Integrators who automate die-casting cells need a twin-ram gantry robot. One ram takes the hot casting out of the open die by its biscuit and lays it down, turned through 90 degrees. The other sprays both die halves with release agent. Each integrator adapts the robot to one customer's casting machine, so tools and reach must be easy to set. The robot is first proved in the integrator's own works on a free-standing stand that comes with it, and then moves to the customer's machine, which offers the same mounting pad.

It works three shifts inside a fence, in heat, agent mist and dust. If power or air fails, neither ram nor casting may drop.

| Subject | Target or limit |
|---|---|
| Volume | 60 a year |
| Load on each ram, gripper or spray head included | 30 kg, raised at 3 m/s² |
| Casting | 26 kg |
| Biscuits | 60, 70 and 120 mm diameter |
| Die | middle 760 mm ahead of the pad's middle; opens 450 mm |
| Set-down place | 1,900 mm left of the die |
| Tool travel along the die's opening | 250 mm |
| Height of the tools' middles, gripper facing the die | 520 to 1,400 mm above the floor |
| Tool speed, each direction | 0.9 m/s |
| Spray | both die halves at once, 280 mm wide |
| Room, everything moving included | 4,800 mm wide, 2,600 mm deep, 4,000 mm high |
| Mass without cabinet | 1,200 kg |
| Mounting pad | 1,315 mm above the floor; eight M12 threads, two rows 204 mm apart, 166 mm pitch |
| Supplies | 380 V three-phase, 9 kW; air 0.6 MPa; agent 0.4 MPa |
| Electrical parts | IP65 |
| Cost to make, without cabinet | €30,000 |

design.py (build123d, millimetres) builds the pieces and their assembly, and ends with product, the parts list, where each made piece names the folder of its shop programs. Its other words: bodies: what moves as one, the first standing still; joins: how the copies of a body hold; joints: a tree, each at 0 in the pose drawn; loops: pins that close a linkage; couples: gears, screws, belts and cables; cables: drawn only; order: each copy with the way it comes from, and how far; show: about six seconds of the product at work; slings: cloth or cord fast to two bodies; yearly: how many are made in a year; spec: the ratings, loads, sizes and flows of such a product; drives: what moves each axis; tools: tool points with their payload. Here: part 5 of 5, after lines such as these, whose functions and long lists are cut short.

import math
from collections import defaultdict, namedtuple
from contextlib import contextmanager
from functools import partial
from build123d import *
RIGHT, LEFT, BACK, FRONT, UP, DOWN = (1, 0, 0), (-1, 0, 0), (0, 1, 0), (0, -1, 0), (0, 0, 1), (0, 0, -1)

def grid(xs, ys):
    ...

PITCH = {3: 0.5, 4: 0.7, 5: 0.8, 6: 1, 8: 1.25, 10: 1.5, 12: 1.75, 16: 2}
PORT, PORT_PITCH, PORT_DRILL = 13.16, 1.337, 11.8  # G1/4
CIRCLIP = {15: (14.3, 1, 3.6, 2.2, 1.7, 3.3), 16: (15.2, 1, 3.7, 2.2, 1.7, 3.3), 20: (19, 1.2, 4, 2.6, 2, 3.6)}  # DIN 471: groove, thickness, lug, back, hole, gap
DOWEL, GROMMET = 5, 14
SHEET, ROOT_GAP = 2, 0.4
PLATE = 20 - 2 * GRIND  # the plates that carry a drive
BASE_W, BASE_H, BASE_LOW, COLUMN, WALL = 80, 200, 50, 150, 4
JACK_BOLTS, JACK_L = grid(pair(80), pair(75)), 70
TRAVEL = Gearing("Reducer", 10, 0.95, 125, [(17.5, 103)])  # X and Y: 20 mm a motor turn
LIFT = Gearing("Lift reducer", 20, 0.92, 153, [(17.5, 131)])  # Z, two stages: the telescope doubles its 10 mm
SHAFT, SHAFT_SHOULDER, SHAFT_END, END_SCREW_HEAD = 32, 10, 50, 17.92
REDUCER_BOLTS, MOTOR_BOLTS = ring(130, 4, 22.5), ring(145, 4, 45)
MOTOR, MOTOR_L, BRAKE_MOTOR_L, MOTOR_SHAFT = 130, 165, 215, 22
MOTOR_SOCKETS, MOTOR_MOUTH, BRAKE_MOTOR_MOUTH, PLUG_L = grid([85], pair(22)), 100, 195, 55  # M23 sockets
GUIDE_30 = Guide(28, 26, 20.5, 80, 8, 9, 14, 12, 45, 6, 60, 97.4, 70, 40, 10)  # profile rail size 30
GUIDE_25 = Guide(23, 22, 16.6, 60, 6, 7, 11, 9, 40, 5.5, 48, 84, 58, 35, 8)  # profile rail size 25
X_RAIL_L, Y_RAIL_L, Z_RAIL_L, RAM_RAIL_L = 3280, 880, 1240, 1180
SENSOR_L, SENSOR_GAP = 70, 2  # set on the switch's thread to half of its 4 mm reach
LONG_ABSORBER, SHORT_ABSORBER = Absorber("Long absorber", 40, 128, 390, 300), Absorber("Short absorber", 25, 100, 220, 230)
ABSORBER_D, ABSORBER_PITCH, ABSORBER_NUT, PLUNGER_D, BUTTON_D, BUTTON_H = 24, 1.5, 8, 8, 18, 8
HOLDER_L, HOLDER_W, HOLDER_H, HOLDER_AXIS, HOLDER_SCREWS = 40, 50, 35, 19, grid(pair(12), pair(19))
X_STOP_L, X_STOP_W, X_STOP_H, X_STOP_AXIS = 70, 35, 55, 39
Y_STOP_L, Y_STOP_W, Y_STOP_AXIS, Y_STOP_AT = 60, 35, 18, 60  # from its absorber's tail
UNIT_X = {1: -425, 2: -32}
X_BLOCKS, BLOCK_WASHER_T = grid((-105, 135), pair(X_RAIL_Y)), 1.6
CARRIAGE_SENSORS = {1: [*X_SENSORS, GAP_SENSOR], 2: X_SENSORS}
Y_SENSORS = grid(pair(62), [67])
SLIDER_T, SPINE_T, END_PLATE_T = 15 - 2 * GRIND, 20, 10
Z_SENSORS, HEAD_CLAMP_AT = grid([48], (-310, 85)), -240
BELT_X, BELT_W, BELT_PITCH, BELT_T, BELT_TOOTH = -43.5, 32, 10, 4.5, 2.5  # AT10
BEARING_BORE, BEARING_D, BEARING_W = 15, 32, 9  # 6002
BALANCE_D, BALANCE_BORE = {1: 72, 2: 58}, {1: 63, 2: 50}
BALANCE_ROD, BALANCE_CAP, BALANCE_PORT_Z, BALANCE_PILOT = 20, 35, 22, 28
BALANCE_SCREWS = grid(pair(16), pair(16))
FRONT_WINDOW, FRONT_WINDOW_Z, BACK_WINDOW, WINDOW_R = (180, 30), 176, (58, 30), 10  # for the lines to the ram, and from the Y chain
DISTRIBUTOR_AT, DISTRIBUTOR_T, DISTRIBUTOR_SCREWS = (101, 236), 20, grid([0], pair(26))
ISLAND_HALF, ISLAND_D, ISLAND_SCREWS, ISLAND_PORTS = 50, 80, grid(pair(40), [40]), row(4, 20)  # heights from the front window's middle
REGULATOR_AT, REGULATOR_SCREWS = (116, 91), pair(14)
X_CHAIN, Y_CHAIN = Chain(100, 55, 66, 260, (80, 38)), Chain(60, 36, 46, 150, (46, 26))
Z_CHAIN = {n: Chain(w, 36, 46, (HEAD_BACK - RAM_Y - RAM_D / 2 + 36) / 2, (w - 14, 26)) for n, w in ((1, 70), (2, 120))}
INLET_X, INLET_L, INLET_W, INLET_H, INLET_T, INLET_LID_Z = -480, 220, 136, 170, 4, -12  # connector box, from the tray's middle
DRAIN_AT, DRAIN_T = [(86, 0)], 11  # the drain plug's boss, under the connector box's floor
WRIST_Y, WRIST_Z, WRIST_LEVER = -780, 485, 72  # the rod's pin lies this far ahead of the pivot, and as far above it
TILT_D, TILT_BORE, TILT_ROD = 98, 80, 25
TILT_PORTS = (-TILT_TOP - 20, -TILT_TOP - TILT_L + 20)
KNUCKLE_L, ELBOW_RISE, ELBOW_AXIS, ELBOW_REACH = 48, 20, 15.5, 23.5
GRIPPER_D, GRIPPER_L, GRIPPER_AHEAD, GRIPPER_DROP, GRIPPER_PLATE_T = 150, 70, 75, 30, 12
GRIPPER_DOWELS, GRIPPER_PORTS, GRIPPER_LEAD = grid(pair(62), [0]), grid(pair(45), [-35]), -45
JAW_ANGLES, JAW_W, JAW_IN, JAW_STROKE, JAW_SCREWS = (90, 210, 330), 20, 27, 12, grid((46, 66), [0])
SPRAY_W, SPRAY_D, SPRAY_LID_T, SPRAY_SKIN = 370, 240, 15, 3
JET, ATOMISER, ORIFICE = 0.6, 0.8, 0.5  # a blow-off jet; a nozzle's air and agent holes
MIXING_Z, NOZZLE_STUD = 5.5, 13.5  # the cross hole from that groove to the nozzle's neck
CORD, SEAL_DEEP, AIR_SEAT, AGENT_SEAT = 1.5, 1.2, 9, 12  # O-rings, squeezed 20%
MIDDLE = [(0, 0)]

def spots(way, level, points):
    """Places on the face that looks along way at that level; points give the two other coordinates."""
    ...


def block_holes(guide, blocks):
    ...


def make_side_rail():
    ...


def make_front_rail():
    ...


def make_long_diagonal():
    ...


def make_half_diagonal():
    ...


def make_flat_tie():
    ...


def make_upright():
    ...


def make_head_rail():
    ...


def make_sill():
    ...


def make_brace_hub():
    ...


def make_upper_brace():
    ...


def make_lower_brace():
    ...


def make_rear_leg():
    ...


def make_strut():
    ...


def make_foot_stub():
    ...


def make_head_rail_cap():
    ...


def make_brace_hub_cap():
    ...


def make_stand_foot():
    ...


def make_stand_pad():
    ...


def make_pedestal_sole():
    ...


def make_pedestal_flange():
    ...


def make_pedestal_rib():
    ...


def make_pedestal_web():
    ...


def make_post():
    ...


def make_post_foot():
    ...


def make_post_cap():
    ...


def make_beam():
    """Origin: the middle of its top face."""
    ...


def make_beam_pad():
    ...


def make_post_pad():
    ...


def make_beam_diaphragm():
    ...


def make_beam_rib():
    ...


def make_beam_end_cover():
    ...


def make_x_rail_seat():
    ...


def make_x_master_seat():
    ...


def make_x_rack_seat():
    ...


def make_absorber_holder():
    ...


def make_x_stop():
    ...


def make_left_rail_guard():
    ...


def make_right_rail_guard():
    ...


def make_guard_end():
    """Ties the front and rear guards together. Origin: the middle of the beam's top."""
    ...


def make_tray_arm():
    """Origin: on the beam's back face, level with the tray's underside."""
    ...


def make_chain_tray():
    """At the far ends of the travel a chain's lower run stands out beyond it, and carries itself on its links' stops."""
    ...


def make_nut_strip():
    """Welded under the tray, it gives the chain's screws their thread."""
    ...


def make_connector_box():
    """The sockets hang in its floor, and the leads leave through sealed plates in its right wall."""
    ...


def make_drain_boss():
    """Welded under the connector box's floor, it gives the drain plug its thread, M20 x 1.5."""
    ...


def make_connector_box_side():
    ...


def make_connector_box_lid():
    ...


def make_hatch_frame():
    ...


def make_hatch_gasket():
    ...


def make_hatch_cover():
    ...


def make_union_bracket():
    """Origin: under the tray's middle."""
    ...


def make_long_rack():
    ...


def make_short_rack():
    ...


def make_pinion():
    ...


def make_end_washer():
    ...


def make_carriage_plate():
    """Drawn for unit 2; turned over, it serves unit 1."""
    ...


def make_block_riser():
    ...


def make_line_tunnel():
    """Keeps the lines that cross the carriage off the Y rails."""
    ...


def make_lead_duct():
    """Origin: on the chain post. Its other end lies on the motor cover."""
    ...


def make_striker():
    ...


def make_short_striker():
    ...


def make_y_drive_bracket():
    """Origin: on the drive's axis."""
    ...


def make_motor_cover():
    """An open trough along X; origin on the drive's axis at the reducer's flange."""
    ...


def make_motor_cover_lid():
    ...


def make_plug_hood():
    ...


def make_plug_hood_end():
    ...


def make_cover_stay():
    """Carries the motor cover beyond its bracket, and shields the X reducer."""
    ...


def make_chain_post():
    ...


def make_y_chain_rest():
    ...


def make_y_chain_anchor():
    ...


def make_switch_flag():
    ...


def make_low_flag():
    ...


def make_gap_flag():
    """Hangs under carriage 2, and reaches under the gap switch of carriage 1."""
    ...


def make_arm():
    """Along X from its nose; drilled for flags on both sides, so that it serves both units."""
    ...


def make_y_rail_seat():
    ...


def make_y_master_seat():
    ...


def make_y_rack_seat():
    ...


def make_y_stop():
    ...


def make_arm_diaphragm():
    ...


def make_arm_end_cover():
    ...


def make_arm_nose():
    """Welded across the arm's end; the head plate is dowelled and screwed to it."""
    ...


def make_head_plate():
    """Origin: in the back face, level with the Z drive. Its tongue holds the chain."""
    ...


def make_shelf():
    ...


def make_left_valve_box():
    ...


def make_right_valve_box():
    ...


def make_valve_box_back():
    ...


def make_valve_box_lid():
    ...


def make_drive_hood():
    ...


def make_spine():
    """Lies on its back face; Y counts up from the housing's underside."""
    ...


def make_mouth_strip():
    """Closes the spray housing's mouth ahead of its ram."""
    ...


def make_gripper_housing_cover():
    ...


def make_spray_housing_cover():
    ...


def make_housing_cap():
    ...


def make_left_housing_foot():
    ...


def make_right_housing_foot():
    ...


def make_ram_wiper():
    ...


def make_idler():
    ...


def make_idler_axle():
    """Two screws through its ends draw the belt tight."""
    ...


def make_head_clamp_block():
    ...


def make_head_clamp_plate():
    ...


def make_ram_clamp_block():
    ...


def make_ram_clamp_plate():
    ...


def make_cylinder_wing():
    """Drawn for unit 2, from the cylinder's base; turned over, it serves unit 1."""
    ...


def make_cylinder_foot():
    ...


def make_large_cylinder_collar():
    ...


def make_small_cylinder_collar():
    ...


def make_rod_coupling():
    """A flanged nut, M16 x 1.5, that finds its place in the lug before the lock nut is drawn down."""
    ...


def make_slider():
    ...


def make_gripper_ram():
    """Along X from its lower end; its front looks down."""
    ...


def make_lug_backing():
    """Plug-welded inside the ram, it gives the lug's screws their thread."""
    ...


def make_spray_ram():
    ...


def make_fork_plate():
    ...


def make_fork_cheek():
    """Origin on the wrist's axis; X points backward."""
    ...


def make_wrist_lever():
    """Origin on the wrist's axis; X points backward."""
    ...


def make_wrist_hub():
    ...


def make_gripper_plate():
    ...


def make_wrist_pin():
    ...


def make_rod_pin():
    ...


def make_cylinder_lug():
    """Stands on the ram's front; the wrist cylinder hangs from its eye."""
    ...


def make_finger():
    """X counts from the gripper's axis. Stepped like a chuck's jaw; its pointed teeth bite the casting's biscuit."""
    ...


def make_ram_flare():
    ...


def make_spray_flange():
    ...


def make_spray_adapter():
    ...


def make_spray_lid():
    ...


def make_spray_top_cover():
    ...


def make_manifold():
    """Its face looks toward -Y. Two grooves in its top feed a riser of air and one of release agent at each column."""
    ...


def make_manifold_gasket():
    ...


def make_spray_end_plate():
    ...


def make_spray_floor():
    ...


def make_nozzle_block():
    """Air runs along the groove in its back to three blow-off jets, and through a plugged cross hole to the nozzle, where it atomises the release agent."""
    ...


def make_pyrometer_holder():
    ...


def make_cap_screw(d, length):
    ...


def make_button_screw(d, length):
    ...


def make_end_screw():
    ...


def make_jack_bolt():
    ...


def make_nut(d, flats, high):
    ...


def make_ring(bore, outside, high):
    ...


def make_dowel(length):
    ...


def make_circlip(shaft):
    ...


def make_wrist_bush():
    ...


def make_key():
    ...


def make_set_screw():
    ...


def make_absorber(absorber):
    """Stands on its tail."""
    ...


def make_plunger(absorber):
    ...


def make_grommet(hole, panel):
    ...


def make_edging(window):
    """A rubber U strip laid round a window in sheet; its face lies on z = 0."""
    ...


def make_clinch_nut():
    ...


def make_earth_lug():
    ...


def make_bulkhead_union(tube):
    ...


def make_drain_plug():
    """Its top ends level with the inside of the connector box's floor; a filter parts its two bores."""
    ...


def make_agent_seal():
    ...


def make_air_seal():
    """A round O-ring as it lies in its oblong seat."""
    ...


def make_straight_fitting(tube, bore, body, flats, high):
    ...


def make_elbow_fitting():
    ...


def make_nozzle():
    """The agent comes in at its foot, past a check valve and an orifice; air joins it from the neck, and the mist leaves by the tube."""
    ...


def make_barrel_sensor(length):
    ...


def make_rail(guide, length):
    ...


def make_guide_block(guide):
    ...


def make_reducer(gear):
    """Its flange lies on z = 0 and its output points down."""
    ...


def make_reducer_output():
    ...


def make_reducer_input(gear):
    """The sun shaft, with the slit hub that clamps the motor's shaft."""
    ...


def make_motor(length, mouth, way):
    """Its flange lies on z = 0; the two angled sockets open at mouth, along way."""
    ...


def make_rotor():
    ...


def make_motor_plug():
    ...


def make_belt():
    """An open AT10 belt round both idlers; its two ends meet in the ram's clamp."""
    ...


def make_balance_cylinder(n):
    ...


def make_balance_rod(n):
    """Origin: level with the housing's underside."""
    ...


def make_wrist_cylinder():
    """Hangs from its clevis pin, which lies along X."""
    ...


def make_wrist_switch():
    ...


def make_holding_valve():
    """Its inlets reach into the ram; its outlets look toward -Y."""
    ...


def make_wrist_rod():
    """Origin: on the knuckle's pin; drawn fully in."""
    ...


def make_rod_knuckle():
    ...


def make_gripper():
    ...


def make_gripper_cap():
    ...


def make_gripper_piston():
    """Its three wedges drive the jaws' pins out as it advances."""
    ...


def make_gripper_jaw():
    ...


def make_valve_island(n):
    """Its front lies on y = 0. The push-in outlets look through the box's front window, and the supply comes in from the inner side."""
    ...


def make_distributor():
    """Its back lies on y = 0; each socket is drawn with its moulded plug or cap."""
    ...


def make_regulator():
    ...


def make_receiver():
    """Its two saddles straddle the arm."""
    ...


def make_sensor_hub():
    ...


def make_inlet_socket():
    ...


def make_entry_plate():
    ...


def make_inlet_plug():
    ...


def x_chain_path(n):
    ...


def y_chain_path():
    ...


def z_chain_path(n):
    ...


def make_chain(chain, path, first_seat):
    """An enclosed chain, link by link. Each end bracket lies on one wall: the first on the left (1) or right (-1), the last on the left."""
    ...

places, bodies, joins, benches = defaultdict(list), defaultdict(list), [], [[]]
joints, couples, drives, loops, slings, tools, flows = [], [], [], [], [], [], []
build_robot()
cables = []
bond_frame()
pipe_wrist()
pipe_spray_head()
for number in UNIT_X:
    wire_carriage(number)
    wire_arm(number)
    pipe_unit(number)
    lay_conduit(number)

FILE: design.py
# ================================================================ the pieces
STEEL, THIN, SHAFTING, ALUMINIUM = "mild steel S235", "steel DC01", "steel C45", "aluminium 6061-T6"
RED, YELLOW, BRIGHT, ZINC, BLACK = "#c23a28 paint", "#e2ab08 paint", "aluminium", "zinc steel", "blackened steel"
MADE = {
    (STEEL, YELLOW): ["Side rail", "Front rail", "Long diagonal", "Half diagonal", "Flat tie", "Upright", "Head rail", "Sill", "Brace hub", "Upper brace",
                      "Lower brace", "Rear leg", "Strut", "Foot stub", "Head rail cap", "Brace hub cap", "Stand foot", "Stand pad"],
    (STEEL, RED): ["Pedestal sole", "Pedestal flange", "Pedestal rib", "Pedestal web", "Post", "Post foot", "Post cap", "Beam", "Beam pad", "Post pad",
                   "Beam diaphragm", "Beam rib", "Beam end cover", "X rail seat", "X master seat", "X rack seat", "X stop", "Tray arm", "Nut strip",
                   "Carriage plate", "Chain post", "Y chain rest", "Y chain anchor", "Arm", "Arm nose", "Y rail seat", "Y master seat",
                   "Y rack seat", "Y stop", "Arm diaphragm", "Arm end cover", "Head plate", "Shelf", "Left housing foot", "Right housing foot", "Mouth strip",
                   "Rod coupling", "Slider", "Gripper ram", "Spray ram", "Fork plate", "Lug backing", "Fork cheek", "Wrist lever",
                   "Wrist hub", "Gripper plate", "Ram flare", "Spray flange", "Connector box", "Hatch frame", "Drain boss", "Motor cover lid"],
    (THIN, RED): ["Left rail guard", "Right rail guard", "Guard end", "Chain tray", "Connector box side", "Connector box lid", "Hatch cover", "Union bracket",
                  "Line tunnel", "Lead duct", "Motor cover", "Valve box back", "Plug hood", "Plug hood end", "Cover stay", "Left valve box",
                  "Right valve box", "Valve box lid", "Drive hood", "Gripper housing cover", "Spray housing cover"],
    (STEEL, ZINC): ["Striker", "Short striker", "Switch flag", "Low flag", "Gap flag", "Cylinder foot", "Cylinder lug"],
    (STEEL, BLACK): ["Block riser"],
    (ALUMINIUM, RED): ["Housing cap", "Y drive bracket", "Cylinder wing"],
    (ALUMINIUM, BRIGHT): ["Spine", "Idler", "Head clamp block", "Head clamp plate", "Ram clamp block", "Ram clamp plate", "Absorber holder",
                          "Large cylinder collar", "Small cylinder collar", "Spray adapter", "Spray lid", "Spray top cover", "Manifold", "Spray end plate",
                          "Spray floor", "Nozzle block", "Pyrometer holder"],
    (SHAFTING, BLACK): ["Long rack", "Short rack", "End washer", "Idler axle"],
    ("stainless steel 303", "stainless steel"): ["Wrist pin", "Rod pin"],
    ("case-hardening steel 16MnCr5", BLACK): ["Pinion"],
    ("tool steel O1", BLACK): ["Finger"],
    ("rubber NBR", "black rubber"): ["Manifold gasket", "Hatch gasket"],
    ("felt", "felt"): ["Ram wiper"],
}


def threads(d, way, level, points, depth, pitch=None, male=False):
    return [{"male": male, "d": d, "pitch": pitch or PITCH[d], "from": list(spot.position), "to": list((spot * Pos(0, 0, -depth)).position)}
            for spot in spots(way, level, points)]


def bought(name, material, finish, grams, tapped=None, **more):
    return {"bought": name, "material": material, "finish": finish, "grams": grams, **({"threads": tapped} if tapped else {}), **more}


def block_threads(guide):
    return threads(guide.screw, UP, guide.height, block_holes(guide, MIDDLE), guide.deep)


def bought_reducer(gear, case_grams):
    name = f"planetary reducer size 115, {gear.ratio}:1, with clamping hub"
    return {gear.piece: bought(name, "steel", BRIGHT, case_grams, threads(8, UP, gear.length, MOTOR_BOLTS, 20)),
            f"{gear.piece} output": bought(name, "steel", "steel", 2000, threads(8, DOWN, -SHAFT_END, MIDDLE, 19)),
            f"{gear.piece} input": bought(name, "steel", "steel", 500, threads(6, LEFT, 1, gear.hub_screw, 14))}


def bought_absorber(absorber):
    name = f"hydraulic safety shock absorber M{ABSORBER_D} x {ABSORBER_PITCH}, stroke {absorber.stroke}, {absorber.joules} J"
    thread = threads(ABSORBER_D, UP, absorber.body, MIDDLE, absorber.body, ABSORBER_PITCH, male=True)
    return {absorber.piece: bought(name, "steel", BLACK, absorber.grams, thread), f"{absorber.piece} plunger": bought(name, "steel", "chrome", 35)}


def bought_chain(chain, path, kg_a_metre):
    return bought(f"enclosed energy chain {chain.h} x {chain.w}, inside {chain.room[1]} x {chain.room[0]}, R{chain.radius:.0f}, with strain-relief end brackets", "PA6", "black plastic",
                  round(kg_a_metre * path.length), flexible=True)


FINE_THREADS = {
    "Carriage plate": {"threads": threads(12, UP, PLATE, CARRIAGE_SENSORS[1], PLATE, 1)},
    "Y drive bracket": {"threads": threads(12, UP, PLATE, Y_SENSORS, PLATE, 1)},
    "Head plate": {"threads": threads(12, UP, PLATE, Z_SENSORS, PLATE, 1)},
    "Rod coupling": {"threads": threads(16, UP, END_PLATE_T - 1, MIDDLE, 2 * END_PLATE_T - 1, 1.5)},
    "Drain boss": {"threads": threads(20, UP, DRAIN_T, MIDDLE, DRAIN_T, 1.5)},
    **{name: {"threads": threads(ABSORBER_D, RIGHT, length / 2, [(0, axis)], length, ABSORBER_PITCH)}
       for name, length, axis in (("X stop", X_STOP_L, X_STOP_AXIS), ("Y stop", Y_STOP_L, Y_STOP_AXIS), ("Absorber holder", HOLDER_L, HOLDER_AXIS))},
}
RAIL_30, RAIL_25 = "profile rail and carriage 30, standard, 38.7 kN", "profile rail and carriage 25, standard, 26.5 kN"
SERVO = "AC servo motor 130, 1.5 kW 380 V 4.5 A, 4.8 N m at 3000 rpm, absolute encoder, IP65"
BRAKE_SERVO = SERVO + ", spring-applied brake 24 V 12 N m"
BALANCE = {n: f"round air cylinder {bore} x 750, low friction" for n, bore in BALANCE_BORE.items()}
TILT = f"round air cylinder {TILT_BORE} x {2 * WRIST_LEVER}, adjustable end cushions, rear clevis and two magnetic switches 24 V"
GRIPPER = "three-jaw pneumatic gripper, wedge cylinder 100, with stroke switch"
INLET = "heavy-duty power inlet, socket and plug size 24B, 12 contacts 500 V 16 A, 50 signal contacts and earth, keyed, with locking levers"
PORT_STUD = threads(PORT, UP, 0, MIDDLE, 7, PORT_PITCH, male=True)
BOUGHT = {
    "X rail": bought(RAIL_30, "bearing steel", "ground steel", round(4.47 * X_RAIL_L)),
    "X block": bought(RAIL_30, "bearing steel", "ground steel", 880, block_threads(GUIDE_30)),
    **{name: bought(RAIL_25, "bearing steel", "ground steel", round(3.21 * length)) for name, length in (("Y rail", Y_RAIL_L), ("Z rail", Z_RAIL_L), ("Ram rail", RAM_RAIL_L))},
    "Guide block": bought(RAIL_25, "bearing steel", "ground steel", 510, block_threads(GUIDE_25)),
    **bought_reducer(TRAVEL, 3800),
    **bought_reducer(LIFT, 5500),
    "Motor": bought(SERVO, "aluminium", "black paint", 4900, threads(23, DOWN, MOTOR_MOUTH, MOTOR_SOCKETS, 10, 1, male=True)),
    "Motor rotor": bought(SERVO, "steel", "steel", 1800),
    "Brake motor": bought(BRAKE_SERVO, "aluminium", "black paint", 6500, threads(23, UP, BRAKE_MOTOR_MOUTH, MOTOR_SOCKETS, 10, 1, male=True)),
    "Brake motor rotor": bought(BRAKE_SERVO, "steel", "steel", 1900),
    "Motor plug": bought("M23 servo plug, keyed, 630 V 20 A", "brass", "nickel", 110, threads(23, DOWN, -8, MIDDLE, 8, 1)),  # an encoder's has a 12-pole insert
    "Pinion key": bought("parallel key DIN6885 A 10 x 8 x 32, steel C45", "steel C45", "steel", 19),
    "Belt": bought(f"timing belt AT10, {BELT_W} wide, open, steel cords, 2510 long", "rubber", "black rubber", 510, flexible=True),
    "Bearing outer ring": {"bought": "BEARING 6002"},
    "Bearing inner ring": {"bought": "BEARING 6002"},
    **{f"Circlip {d}": bought(f"shaft circlip DIN 471 {d} x {t}, groove {groove} x {t + 0.1:.1f}", "spring steel", BLACK, 1, flexible=True) for d, (groove, t, *_) in CIRCLIP.items()},
    "Wrist bush": bought("flanged sintered bush 20 x 26 x 15, flange 32 x 3", "sintered bronze", "bronze", 27),
    **bought_absorber(LONG_ABSORBER),
    **bought_absorber(SHORT_ABSORBER),
    **{f"{size} balance cylinder": bought(BALANCE[n], "aluminium", BRIGHT, grams, threads(8, DOWN, 0, BALANCE_SCREWS, 13)
       + threads(PORT, BACK, BALANCE_D[n] / 2 - 2, [(0, BALANCE_PORT_Z)], 9, PORT_PITCH)) for n, size, grams in ((1, "Large", 2800), (2, "Small", 2000))},
    **{f"{size} balance rod": bought(BALANCE[n], "steel", "chrome", 2300, threads(16, UP, 34, MIDDLE, 44, 1.5, male=True)) for n, size in ((1, "Large"), (2, "Small"))},
    "Wrist cylinder": bought(TILT, "aluminium", BRIGHT, 2900, threads(PORT, RIGHT, TILT_D / 2 - 2, grid([0], TILT_PORTS), 9, PORT_PITCH)),
    "Wrist rod": bought(TILT, "steel", "chrome", 1400, threads(20, UP, 64, MIDDLE, 40, 1.5, male=True)),
    "Wrist switch": bought(TILT, "PA6", "black plastic", 5),
    "Holding valve": bought("pneumatic double pilot-operated check valve with exhaust throttles, 8 mm push-in, 10 bar", "aluminium", BRIGHT, 130),
    "Rod knuckle": bought("rod eye for air cylinder, M20 x 1.5, bore 16", "steel", ZINC, 380, threads(20, UP, KNUCKLE_L, MIDDLE, 27, 1.5)),
    "Gripper": bought(GRIPPER, "aluminium", BRIGHT, 2300, threads(PORT, DOWN, 0, GRIPPER_PORTS, 9, PORT_PITCH)),
    "Gripper piston": bought(GRIPPER, "steel", "steel", 900),
    "Gripper cap": bought(GRIPPER, "stainless steel", "#b8a278 paint", 60),
    "Gripper jaw": bought(GRIPPER, "steel", BLACK, 110, threads(6, UP, GRIPPER_L + 1, JAW_SCREWS, 9)),
    **{f"{name} grommet": bought(f"open EPDM grommet, hole {GROMMET}, panel {t}", "rubber", "black rubber", 1) for name, t in (("Lid", SHEET), ("Floor", SPRAY_SKIN), ("Ram", WALL))},
    "Straight fitting": bought("push-in pneumatic fitting G1/4, 8 mm tube, straight, 10 bar", "brass", "nickel", 23, PORT_STUD),
    "Air fitting": bought("push-in pneumatic fitting G1/4, 12 mm tube, straight, 10 bar", "brass", "nickel", 40, PORT_STUD),
    **{f"{name} union": bought(f"push-in bulkhead union M{tube + 8} x {pitch}, {tube} mm tube, 10 bar", "brass", "nickel", grams, threads(tube + 8, UP, 0, MIDDLE, 30, pitch, male=True))
       for name, tube, pitch, grams in (("Air", 12, 1, 55), ("Spray air", 16, 1.5, 85), ("Agent", 8, 1, 35))},
    **{f"{name} edging": bought(f"EPDM grommet strip for sheet {SHEET}, cut to length", "rubber", "black rubber", grams) for name, grams in (("Front", 8), ("Back", 3))},
    "Air seal": bought(f"O-ring 21 x {CORD}, NBR 70", "rubber NBR", "black rubber", 0.15),
    "Agent seal": {"bought": f"ORING 9x{CORD}", "material": "rubber NBR"},
    "Earth lug": bought("bare ring terminal 2.5 mm2, M4", "copper, tinned", "tin", 1.2),
    "Drain plug": bought("drain plug M20 x 1.5 for condensate, with filter and seal, IP65", "brass", "nickel", 70,
                         threads(20, UP, 0, MIDDLE, DRAIN_T + INLET_T, 1.5, male=True)),
    "Elbow fitting": bought("push-in elbow G1/4, 8 mm tube, swivelling, 10 bar", "brass", "white plastic", 21, PORT_STUD),
    "Nozzle": bought(f"air-atomising spray nozzle M8, internal mix, with non-drip check valve, seals and copper tube, orifice {ORIFICE}", "brass", "nickel", 13,
                     threads(8, UP, 0, MIDDLE, NOZZLE_STUD, male=True)),
    "Air valves": bought("valve island IP65, two 5/2 solenoid valves with two coils, inlet check valve and pressure switch, 24 V 1.2 W", "aluminium", "grey plastic", 650,
                         threads(4, FRONT, 0, ISLAND_SCREWS, 10)),
    "Spray valves": bought("valve island IP65, four 2/2 solenoid valves for air and water, and pressure switch, 24 V 4 W", "stainless steel", "grey plastic", 900,
                           threads(4, FRONT, 0, ISLAND_SCREWS, 10)),
    "Distributor": bought("passive sensor distributor IP67, eight M12 sockets, 24 V 2 A", "PA6", "grey plastic", 160, threads(4, FRONT, 0, DISTRIBUTOR_SCREWS, 10)),
    "Regulator": bought("non-relieving air regulator with check valve, 8 bar", "aluminium", "grey paint", 320, threads(4, FRONT, 0, grid([0], REGULATOR_SCREWS), 10)),
    "Receiver": bought("air receiver 10 litres, 11 bar, with saddles, drain and safety valve 8 bar", "aluminium", BRIGHT, 3500),
    "Limit switch": bought("inductive proximity sensor M12 x 1, 4 mm, PNP, 24 V", "brass", "nickel", 30, threads(12, UP, SENSOR_L - 6, MIDDLE, SENSOR_L - 6, 1, male=True)),
    "Pyrometer": bought("infrared temperature sensor M12 x 1, 24 V, 4-20 mA", "stainless steel", "black plastic", 25, threads(12, UP, 28, MIDDLE, 28, 1, male=True)),
    "Sensor hub": bought("passive sensor distributor IP67, six M12 sockets, 24 V 2 A", "PA6", "grey plastic", 90),
    "Inlet socket": bought(INLET, "aluminium", "grey paint", 220),
    "Inlet plug": bought(INLET, "aluminium", "grey paint", 260),
    "Entry plate": bought("multiple cable gland IP66, size 24B, for eight leads", "PA6", "black plastic", 90),
    **{f"X{n} chain": bought_chain(X_CHAIN, x_chain_path(n), 1.7) for n in UNIT_X},
    "Y chain": bought_chain(Y_CHAIN, y_chain_path(), 0.9),
    **{f"Z{n} chain": bought_chain(Z_CHAIN[n], z_chain_path(n), kg) for n, kg in ((1, 1.0), (2, 1.4))},
    **{name: {"bought": "ISO4762 " + name.split()[-1], "finish": ZINC} for name in places if name.startswith("Cap screw")},
    **{name: {"bought": "ISO7380 " + name.split()[-1], "finish": ZINC} for name in places if name.startswith("Button screw")},
    **{name: {"bought": "ISO2338 " + name.split()[-1]} for name in places if name.startswith("Dowel")},
    "End screw": {"bought": "ISO10642 M8x20"},
    "Jack bolt": {"bought": f"ISO4017 M16x{JACK_L}", "finish": "yellow zinc steel"},
    "Switch nut": {"bought": "ISO4035 M12x1"},
    "Rod nut": {"bought": "ISO4032 M16x1.5"},
    "Block washer": {"bought": "ISO7089 M8"},
    "Rod washer": {"bought": "ISO7089 M16"},
    "Knuckle nut": {"bought": "ISO4035 M20x1.5"},
    "Air union nut": {"bought": "ISO4035 M20x1"},
    "Spray air union nut": {"bought": "ISO4035 M24x1.5"},
    "Agent union nut": {"bought": "ISO4035 M16x1"},
    "Clinch nut": {"bought": "CLINCH M4"},
    "Absorber nut": bought(f"lock nut for shock absorber M{ABSORBER_D} x {ABSORBER_PITCH}, 30 across flats", "steel", BLACK, 20,
                           threads(ABSORBER_D, UP, ABSORBER_NUT, MIDDLE, ABSORBER_NUT, ABSORBER_PITCH)),
    "Set screw": {"bought": "ISO4026 M3x4"},
}


def copies(piece, shape):
    return [place * shape for place in places[piece]]


if __name__ == "__main__":
    assembly = Compound(children=[
        *copies("Side rail", make_side_rail()),  # Side rail
        *copies("Front rail", make_front_rail()),  # Front rail
        *copies("Long diagonal", make_long_diagonal()),  # Long diagonal
        *copies("Half diagonal", make_half_diagonal()),  # Half diagonal
        *copies("Flat tie", make_flat_tie()),  # Flat tie
        *copies("Upright", make_upright()),  # Upright
        *copies("Head rail", make_head_rail()),  # Head rail
        *copies("Sill", make_sill()),  # Sill
        *copies("Brace hub", make_brace_hub()),  # Brace hub
        *copies("Upper brace", make_upper_brace()),  # Upper brace
        *copies("Lower brace", make_lower_brace()),  # Lower brace
        *copies("Rear leg", make_rear_leg()),  # Rear leg
        *copies("Strut", make_strut()),  # Strut
        *copies("Foot stub", make_foot_stub()),  # Foot stub
        *copies("Head rail cap", make_head_rail_cap()),  # Head rail cap
        *copies("Brace hub cap", make_brace_hub_cap()),  # Brace hub cap
        *copies("Stand foot", make_stand_foot()),  # Stand foot
        *copies("Stand pad", make_stand_pad()),  # Stand pad
        *copies("Pedestal sole", make_pedestal_sole()),  # Pedestal sole
        *copies("Pedestal flange", make_pedestal_flange()),  # Pedestal flange
        *copies("Pedestal rib", make_pedestal_rib()),  # Pedestal rib
        *copies("Pedestal web", make_pedestal_web()),  # Pedestal web
        *copies("Post", make_post()),  # Post
        *copies("Post foot", make_post_foot()),  # Post foot
        *copies("Post cap", make_post_cap()),  # Post cap
        *copies("Beam", make_beam()),  # Beam
        *copies("Beam pad", make_beam_pad()),  # Beam pad
        *copies("Post pad", make_post_pad()),  # Post pad
        *copies("Beam diaphragm", make_beam_diaphragm()),  # Beam diaphragm
        *copies("Beam rib", make_beam_rib()),  # Beam rib
        *copies("Beam end cover", make_beam_end_cover()),  # Beam end cover
        *copies("X rail seat", make_x_rail_seat()),  # X rail seat
        *copies("X master seat", make_x_master_seat()),  # X master seat
        *copies("X rack seat", make_x_rack_seat()),  # X rack seat
        *copies("X stop", make_x_stop()),  # X stop
        *copies("Tray arm", make_tray_arm()),  # Tray arm
        *copies("Nut strip", make_nut_strip()),  # Nut strip
        *copies("Carriage plate", make_carriage_plate()),  # Carriage plate
        *copies("Y drive bracket", make_y_drive_bracket()),  # Y drive bracket
        *copies("Chain post", make_chain_post()),  # Chain post
        *copies("Y chain rest", make_y_chain_rest()),  # Y chain rest
        *copies("Y chain anchor", make_y_chain_anchor()),  # Y chain anchor
        *copies("Arm", make_arm()),  # Arm
        *copies("Arm nose", make_arm_nose()),  # Arm nose
        *copies("Y rail seat", make_y_rail_seat()),  # Y rail seat
        *copies("Y master seat", make_y_master_seat()),  # Y master seat
        *copies("Y rack seat", make_y_rack_seat()),  # Y rack seat
        *copies("Y stop", make_y_stop()),  # Y stop
        *copies("Arm diaphragm", make_arm_diaphragm()),  # Arm diaphragm
        *copies("Arm end cover", make_arm_end_cover()),  # Arm end cover
        *copies("Head plate", make_head_plate()),  # Head plate
        *copies("Shelf", make_shelf()),  # Shelf
        *copies("Left housing foot", make_left_housing_foot()),  # Left housing foot
        *copies("Right housing foot", make_right_housing_foot()),  # Right housing foot
        *copies("Mouth strip", make_mouth_strip()),  # Mouth strip
        *copies("Cylinder wing", make_cylinder_wing()),  # Cylinder wing
        *copies("Rod coupling", make_rod_coupling()),  # Rod coupling
        *copies("Slider", make_slider()),  # Slider
        *copies("Gripper ram", make_gripper_ram()),  # Gripper ram
        *copies("Spray ram", make_spray_ram()),  # Spray ram
        *copies("Fork plate", make_fork_plate()),  # Fork plate
        *copies("Lug backing", make_lug_backing()),  # Lug backing
        *copies("Fork cheek", make_fork_cheek()),  # Fork cheek
        *copies("Wrist lever", make_wrist_lever()),  # Wrist lever
        *copies("Wrist hub", make_wrist_hub()),  # Wrist hub
        *copies("Gripper plate", make_gripper_plate()),  # Gripper plate
        *copies("Ram flare", make_ram_flare()),  # Ram flare
        *copies("Spray flange", make_spray_flange()),  # Spray flange
        *copies("Connector box", make_connector_box()),  # Connector box
        *copies("Hatch frame", make_hatch_frame()),  # Hatch frame
        *copies("Drain boss", make_drain_boss()),  # Drain boss
        *copies("Motor cover lid", make_motor_cover_lid()),  # Motor cover lid
        *copies("Left rail guard", make_left_rail_guard()),  # Left rail guard
        *copies("Right rail guard", make_right_rail_guard()),  # Right rail guard
        *copies("Guard end", make_guard_end()),  # Guard end
        *copies("Chain tray", make_chain_tray()),  # Chain tray
        *copies("Connector box side", make_connector_box_side()),  # Connector box side
        *copies("Connector box lid", make_connector_box_lid()),  # Connector box lid
        *copies("Hatch cover", make_hatch_cover()),  # Hatch cover
        *copies("Union bracket", make_union_bracket()),  # Union bracket
        *copies("Line tunnel", make_line_tunnel()),  # Line tunnel
        *copies("Lead duct", make_lead_duct()),  # Lead duct
        *copies("Motor cover", make_motor_cover()),  # Motor cover
        *copies("Valve box back", make_valve_box_back()),  # Valve box back
        *copies("Plug hood", make_plug_hood()),  # Plug hood
        *copies("Plug hood end", make_plug_hood_end()),  # Plug hood end
        *copies("Cover stay", make_cover_stay()),  # Cover stay
        *copies("Left valve box", make_left_valve_box()),  # Left valve box
        *copies("Right valve box", make_right_valve_box()),  # Right valve box
        *copies("Valve box lid", make_valve_box_lid()),  # Valve box lid
        *copies("Drive hood", make_drive_hood()),  # Drive hood
        *copies("Gripper housing cover", make_gripper_housing_cover()),  # Gripper housing cover
        *copies("Spray housing cover", make_spray_housing_cover()),  # Spray housing cover
        *copies("Striker", make_striker()),  # Striker
        *copies("Short striker", make_short_striker()),  # Short striker
        *copies("Switch flag", make_switch_flag()),  # Switch flag
        *copies("Low flag", make_low_flag()),  # Low flag
        *copies("Gap flag", make_gap_flag()),  # Gap flag
        *copies("Cylinder foot", make_cylinder_foot()),  # Cylinder foot
        *copies("Cylinder lug", make_cylinder_lug()),  # Cylinder lug
        *copies("Block riser", make_block_riser()),  # Block riser
        *copies("Housing cap", make_housing_cap()),  # Housing cap
        *copies("Spine", make_spine()),  # Spine
        *copies("Idler", make_idler()),  # Idler
        *copies("Head clamp block", make_head_clamp_block()),  # Head clamp block
        *copies("Head clamp plate", make_head_clamp_plate()),  # Head clamp plate
        *copies("Ram clamp block", make_ram_clamp_block()),  # Ram clamp block
        *copies("Ram clamp plate", make_ram_clamp_plate()),  # Ram clamp plate
        *copies("Absorber holder", make_absorber_holder()),  # Absorber holder
        *copies("Large cylinder collar", make_large_cylinder_collar()),  # Large cylinder collar
        *copies("Small cylinder collar", make_small_cylinder_collar()),  # Small cylinder collar
        *copies("Spray adapter", make_spray_adapter()),  # Spray adapter

        *copies("Spray lid", make_spray_lid()),  # Spray lid
        *copies("Spray top cover", make_spray_top_cover()),  # Spray top cover
        *copies("Manifold", make_manifold()),  # Manifold
        *copies("Spray end plate", make_spray_end_plate()),  # Spray end plate
        *copies("Spray floor", make_spray_floor()),  # Spray floor
        *copies("Nozzle block", make_nozzle_block()),  # Nozzle block
        *copies("Pyrometer holder", make_pyrometer_holder()),  # Pyrometer holder
        *copies("Long rack", make_long_rack()),  # Long rack
        *copies("Short rack", make_short_rack()),  # Short rack
        *copies("End washer", make_end_washer()),  # End washer
        *copies("Idler axle", make_idler_axle()),  # Idler axle
        *copies("Wrist pin", make_wrist_pin()),  # Wrist pin
        *copies("Rod pin", make_rod_pin()),  # Rod pin
        *copies("Pinion", make_pinion()),  # Pinion
        *copies("Finger", make_finger()),  # Finger
        *copies("Manifold gasket", make_manifold_gasket()),  # Manifold gasket
        *copies("Hatch gasket", make_hatch_gasket()),  # Hatch gasket
        *copies("Ram wiper", make_ram_wiper()),  # Ram wiper
        *copies("X rail", make_rail(GUIDE_30, X_RAIL_L)),  # X rail
        *copies("X block", make_guide_block(GUIDE_30)),  # X block
        *copies("Y rail", make_rail(GUIDE_25, Y_RAIL_L)),  # Y rail
        *copies("Z rail", make_rail(GUIDE_25, Z_RAIL_L)),  # Z rail
        *copies("Ram rail", make_rail(GUIDE_25, RAM_RAIL_L)),  # Ram rail
        *copies("Guide block", make_guide_block(GUIDE_25)),  # Guide block
        *copies("Reducer", make_reducer(TRAVEL)),  # Reducer
        *copies("Reducer output", make_reducer_output()),  # Reducer output
        *copies("Reducer input", make_reducer_input(TRAVEL)),  # Reducer input
        *copies("Lift reducer", make_reducer(LIFT)),  # Lift reducer
        *copies("Lift reducer output", make_reducer_output()),  # Lift reducer output
        *copies("Lift reducer input", make_reducer_input(LIFT)),  # Lift reducer input
        *copies("Motor", make_motor(MOTOR_L, MOTOR_MOUTH, DOWN)),  # Motor
        *copies("Motor rotor", make_rotor()),  # Motor rotor
        *copies("Brake motor", make_motor(BRAKE_MOTOR_L, BRAKE_MOTOR_MOUTH, UP)),  # Brake motor
        *copies("Brake motor rotor", make_rotor()),  # Brake motor rotor
        *copies("Motor plug", make_motor_plug()),  # Motor plug
        *copies("Pinion key", make_key()),  # Pinion key
        *copies("Belt", make_belt()),  # Belt
        *copies("Bearing outer ring", make_ring(21, BEARING_D, BEARING_W)),  # Bearing outer ring
        *copies("Bearing inner ring", make_ring(BEARING_BORE, 20.4, BEARING_W)),  # Bearing inner ring
        *copies("Circlip 15", make_circlip(15)),  # Circlip 15
        *copies("Circlip 16", make_circlip(16)),  # Circlip 16
        *copies("Circlip 20", make_circlip(20)),  # Circlip 20
        *copies("Wrist bush", make_wrist_bush()),  # Wrist bush
        *copies("Long absorber", make_absorber(LONG_ABSORBER)),  # Long absorber
        *copies("Long absorber plunger", make_plunger(LONG_ABSORBER)),  # Long absorber plunger
        *copies("Short absorber", make_absorber(SHORT_ABSORBER)),  # Short absorber
        *copies("Short absorber plunger", make_plunger(SHORT_ABSORBER)),  # Short absorber plunger
        *copies("Absorber nut", make_nut(ABSORBER_D, 30, ABSORBER_NUT)),  # Absorber nut
        *copies("Large balance cylinder", make_balance_cylinder(1)),  # Large balance cylinder
        *copies("Small balance cylinder", make_balance_cylinder(2)),  # Small balance cylinder
        *copies("Large balance rod", make_balance_rod(1)),  # Large balance rod
        *copies("Small balance rod", make_balance_rod(2)),  # Small balance rod
        *copies("Wrist cylinder", make_wrist_cylinder()),  # Wrist cylinder
        *copies("Wrist rod", make_wrist_rod()),  # Wrist rod
        *copies("Wrist switch", make_wrist_switch()),  # Wrist switch
        *copies("Holding valve", make_holding_valve()),  # Holding valve
        *copies("Rod knuckle", make_rod_knuckle()),  # Rod knuckle
        *copies("Gripper", make_gripper()),  # Gripper
        *copies("Gripper piston", make_gripper_piston()),  # Gripper piston
        *copies("Gripper cap", make_gripper_cap()),  # Gripper cap
        *copies("Gripper jaw", make_gripper_jaw()),  # Gripper jaw
        *copies("Lid grommet", make_grommet(GROMMET, SHEET)),  # Lid grommet
        *copies("Floor grommet", make_grommet(GROMMET, SPRAY_SKIN)),  # Floor grommet
        *copies("Ram grommet", make_grommet(GROMMET, WALL)),  # Ram grommet
        *copies("Straight fitting", make_straight_fitting(8, 6, 13.8, 16, 21)),  # Straight fitting
        *copies("Air fitting", make_straight_fitting(12, 8.5, 19.8, 20, 26)),  # Air fitting
        *copies("Air union", make_bulkhead_union(12)),  # Air union
        *copies("Spray air union", make_bulkhead_union(16)),  # Spray air union
        *copies("Agent union", make_bulkhead_union(8)),  # Agent union
        *copies("Front edging", make_edging(FRONT_WINDOW)),  # Front edging
        *copies("Back edging", make_edging(BACK_WINDOW)),  # Back edging
        *copies("Air seal", make_air_seal()),  # Air seal
        *copies("Agent seal", make_agent_seal()),  # Agent seal
        *copies("Earth lug", make_earth_lug()),  # Earth lug
        *copies("Drain plug", make_drain_plug()),  # Drain plug
        *copies("Elbow fitting", make_elbow_fitting()),  # Elbow fitting
        *copies("Nozzle", make_nozzle()),  # Nozzle
        *copies("Air valves", make_valve_island(1)),  # Air valves
        *copies("Spray valves", make_valve_island(2)),  # Spray valves
        *copies("Distributor", make_distributor()),  # Distributor
        *copies("Regulator", make_regulator()),  # Regulator
        *copies("Receiver", make_receiver()),  # Receiver
        *copies("Limit switch", make_barrel_sensor(SENSOR_L)),  # Limit switch
        *copies("Pyrometer", make_barrel_sensor(34)),  # Pyrometer
        *copies("Sensor hub", make_sensor_hub()),  # Sensor hub
        *copies("Inlet socket", make_inlet_socket()),  # Inlet socket
        *copies("Inlet plug", make_inlet_plug()),  # Inlet plug
        *copies("Entry plate", make_entry_plate()),  # Entry plate
        *copies("X1 chain", make_chain(X_CHAIN, x_chain_path(1), -1)),  # X1 chain
        *copies("X2 chain", make_chain(X_CHAIN, x_chain_path(2), -1)),  # X2 chain
        *copies("Y chain", make_chain(Y_CHAIN, y_chain_path(), -1)),  # Y chain
        *copies("Z1 chain", make_chain(Z_CHAIN[1], z_chain_path(1), 1)),  # Z1 chain
        *copies("Z2 chain", make_chain(Z_CHAIN[2], z_chain_path(2), 1)),  # Z2 chain
        *copies("Dowel 5x30", make_dowel(30)),  # Dowel 5x30
        *copies("Dowel 5x20", make_dowel(20)),  # Dowel 5x20
        *copies("Dowel 5x12", make_dowel(12)),  # Dowel 5x12
        *copies("End screw", make_end_screw()),  # End screw
        *copies("Jack bolt", make_jack_bolt()),  # Jack bolt
        *copies("Switch nut", make_nut(12, 18, 6)),  # Switch nut
        *copies("Rod nut", make_nut(16, 24, 14.8)),  # Rod nut
        *copies("Block washer", make_ring(8.4, 16, BLOCK_WASHER_T)),  # Block washer
        *copies("Rod washer", make_ring(17, 30, 3)),  # Rod washer
        *copies("Knuckle nut", make_nut(20, 30, 10)),  # Knuckle nut
        *copies("Air union nut", make_nut(20, 30, 10)),  # Air union nut
        *copies("Spray air union nut", make_nut(24, 36, 12)),  # Spray air union nut
        *copies("Agent union nut", make_nut(16, 24, 8)),  # Agent union nut
        *copies("Clinch nut", make_clinch_nut()),  # Clinch nut
        *copies("Set screw", make_set_screw()),  # Set screw
        *copies("Button screw M4x6", make_button_screw(4, 6)),  # Button screw M4x6
        *copies("Button screw M4x8", make_button_screw(4, 8)),  # Button screw M4x8
        *copies("Button screw M4x10", make_button_screw(4, 10)),  # Button screw M4x10
        *copies("Button screw M4x12", make_button_screw(4, 12)),  # Button screw M4x12
        *copies("Button screw M5x8", make_button_screw(5, 8)),  # Button screw M5x8
        *copies("Button screw M5x10", make_button_screw(5, 10)),  # Button screw M5x10
        *copies("Cap screw M4x10", make_cap_screw(4, 10)),  # Cap screw M4x10
        *copies("Cap screw M4x25", make_cap_screw(4, 25)),  # Cap screw M4x25
        *copies("Cap screw M4x30", make_cap_screw(4, 30)),  # Cap screw M4x30
        *copies("Cap screw M4x40", make_cap_screw(4, 40)),  # Cap screw M4x40
        *copies("Cap screw M5x12", make_cap_screw(5, 12)),  # Cap screw M5x12
        *copies("Cap screw M5x20", make_cap_screw(5, 20)),  # Cap screw M5x20
        *copies("Cap screw M5x25", make_cap_screw(5, 25)),  # Cap screw M5x25
        *copies("Cap screw M5x30", make_cap_screw(5, 30)),  # Cap screw M5x30
        *copies("Cap screw M6x12", make_cap_screw(6, 12)),  # Cap screw M6x12
        *copies("Cap screw M6x16", make_cap_screw(6, 16)),  # Cap screw M6x16
        *copies("Cap screw M6x20", make_cap_screw(6, 20)),  # Cap screw M6x20
        *copies("Cap screw M6x25", make_cap_screw(6, 25)),  # Cap screw M6x25
        *copies("Cap screw M6x30", make_cap_screw(6, 30)),  # Cap screw M6x30
        *copies("Cap screw M6x35", make_cap_screw(6, 35)),  # Cap screw M6x35
        *copies("Cap screw M6x40", make_cap_screw(6, 40)),  # Cap screw M6x40
        *copies("Cap screw M6x50", make_cap_screw(6, 50)),  # Cap screw M6x50
        *copies("Cap screw M6x60", make_cap_screw(6, 60)),  # Cap screw M6x60
        *copies("Cap screw M8x12", make_cap_screw(8, 12)),  # Cap screw M8x12
        *copies("Cap screw M8x16", make_cap_screw(8, 16)),  # Cap screw M8x16
        *copies("Cap screw M8x25", make_cap_screw(8, 25)),  # Cap screw M8x25
        *copies("Cap screw M8x30", make_cap_screw(8, 30)),  # Cap screw M8x30
        *copies("Cap screw M8x35", make_cap_screw(8, 35)),  # Cap screw M8x35
        *copies("Cap screw M8x70", make_cap_screw(8, 70)),  # Cap screw M8x70
        *copies("Cap screw M10x25", make_cap_screw(10, 25)),  # Cap screw M10x25
        *copies("Cap screw M10x40", make_cap_screw(10, 40)),  # Cap screw M10x40
        *copies("Cap screw M12x30", make_cap_screw(12, 30)),  # Cap screw M12x30
        *copies("Cap screw M12x40", make_cap_screw(12, 40)),  # Cap screw M12x40
    ])

product = {
    "name": "Twin-ram gantry robot: extractor and die sprayer",
    "yearly": 60,
    "pieces": {**{name: {"folder": name.lower().replace(" ", "_"), "material": material, "finish": finish, **FINE_THREADS.get(name, {})}
                  for (material, finish), names in MADE.items() for name in names}, **BOUGHT},
    "bodies": bodies,
    "joins": joins,
    "joints": joints,
    "couples": couples,
    "loops": loops,
    "slings": slings,
    "drives": drives,
    "tools": tools,
    # Supply, from the cabinet through the two inlet sockets, one for each unit:
    #   380 V three-phase, behind a 25 A breaker, feeds six fused servo drives of 4.5 A (13.5 A peak); each reaches its motor by an orange
    #     4 x 1 mm2 lead and its absolute encoder by a green one. The Z leads also carry the brake pair: 24 V, 0.9 A from that drive's brake output.
    #   Earth: green-yellow leads join both sockets to the connector box and the beam; the motors' earth cores serve carriages and arms.
    #   24 V DC, fused at 2 A, runs in the grey leads. The sensor hub takes X home and limit, two Y limits and the gap switch, which stops both X drives.
    #     The distributor takes four valve coils on PLC outputs; two Z limits, the pressure switch, the gripper's switch and two wrist switches on
    #     PLC inputs; and the pyrometer on a 4-20 mA input.
    # From the works, through the unions in their own bracket:
    #   Air at 0.6 MPa (blue) feeds the valve islands. Behind a check valve, a regulator tops up each receiver; from the top of the stroke to the bottom
    #     the balance rises from 4.5 to 5.8 bar on Z1 (1260 to 1620 N), and from 5 to 5.8 bar on Z2 (825 to 960 N).
    #   The spray head takes 2.3 m3/min of free air, and 5 l/min of release agent at 0.4 MPa (white).
    # The robot works inside the casting cell's fence. Its gate and the cabinet's two stop buttons open a dual-channel safety relay: the drives
    #   stop and lose their torque, the Z brakes drop and the spray valves shut. If the air fails, the pressure switch stops the cycle, and the
    #   holding valves on the ram lock the air in gripper and wrist cylinder; their throttles set the speeds.
    "cables": cables,
    "order": benches[0],
    "show": [
        {"move": {"grip": 12}, "seconds": 0.3},
        {"move": {"y1": -100, "z2": 340}, "seconds": 1},
        {"move": {"grip": 0}, "seconds": 0.3},
        {"move": {"y1": 0}, "seconds": 0.5},
        {"move": {"z1": 340}, "seconds": 1},
        {"move": {"x1": -1100, "x2": -390}, "seconds": 1.6},
        {"move": {"z1": 0, "wrist": 90, "z2": 0}, "seconds": 1},
        {"move": {"grip": 12, "y2": -100}, "seconds": 0.5},
        {"move": {"z1": 200, "wrist": 0, "y2": 100, "grip": 0}, "seconds": 1},
        {"move": {"x1": 0, "x2": 0, "y2": 0, "z1": 0}, "seconds": 1.6},
    ],
    "spec": {
        "grams": 930_000,
        "volts": 380,
        "watts": 9000,
        "flows": flows,
        "loads": [{"on": "Gripper-1", "newtons": 335, "way": DOWN, "at": tools[0]["at"]}, {"in": "Manifold-1", "bar": 6}],  # the payload, lifted at 3 m/s2
    },
}
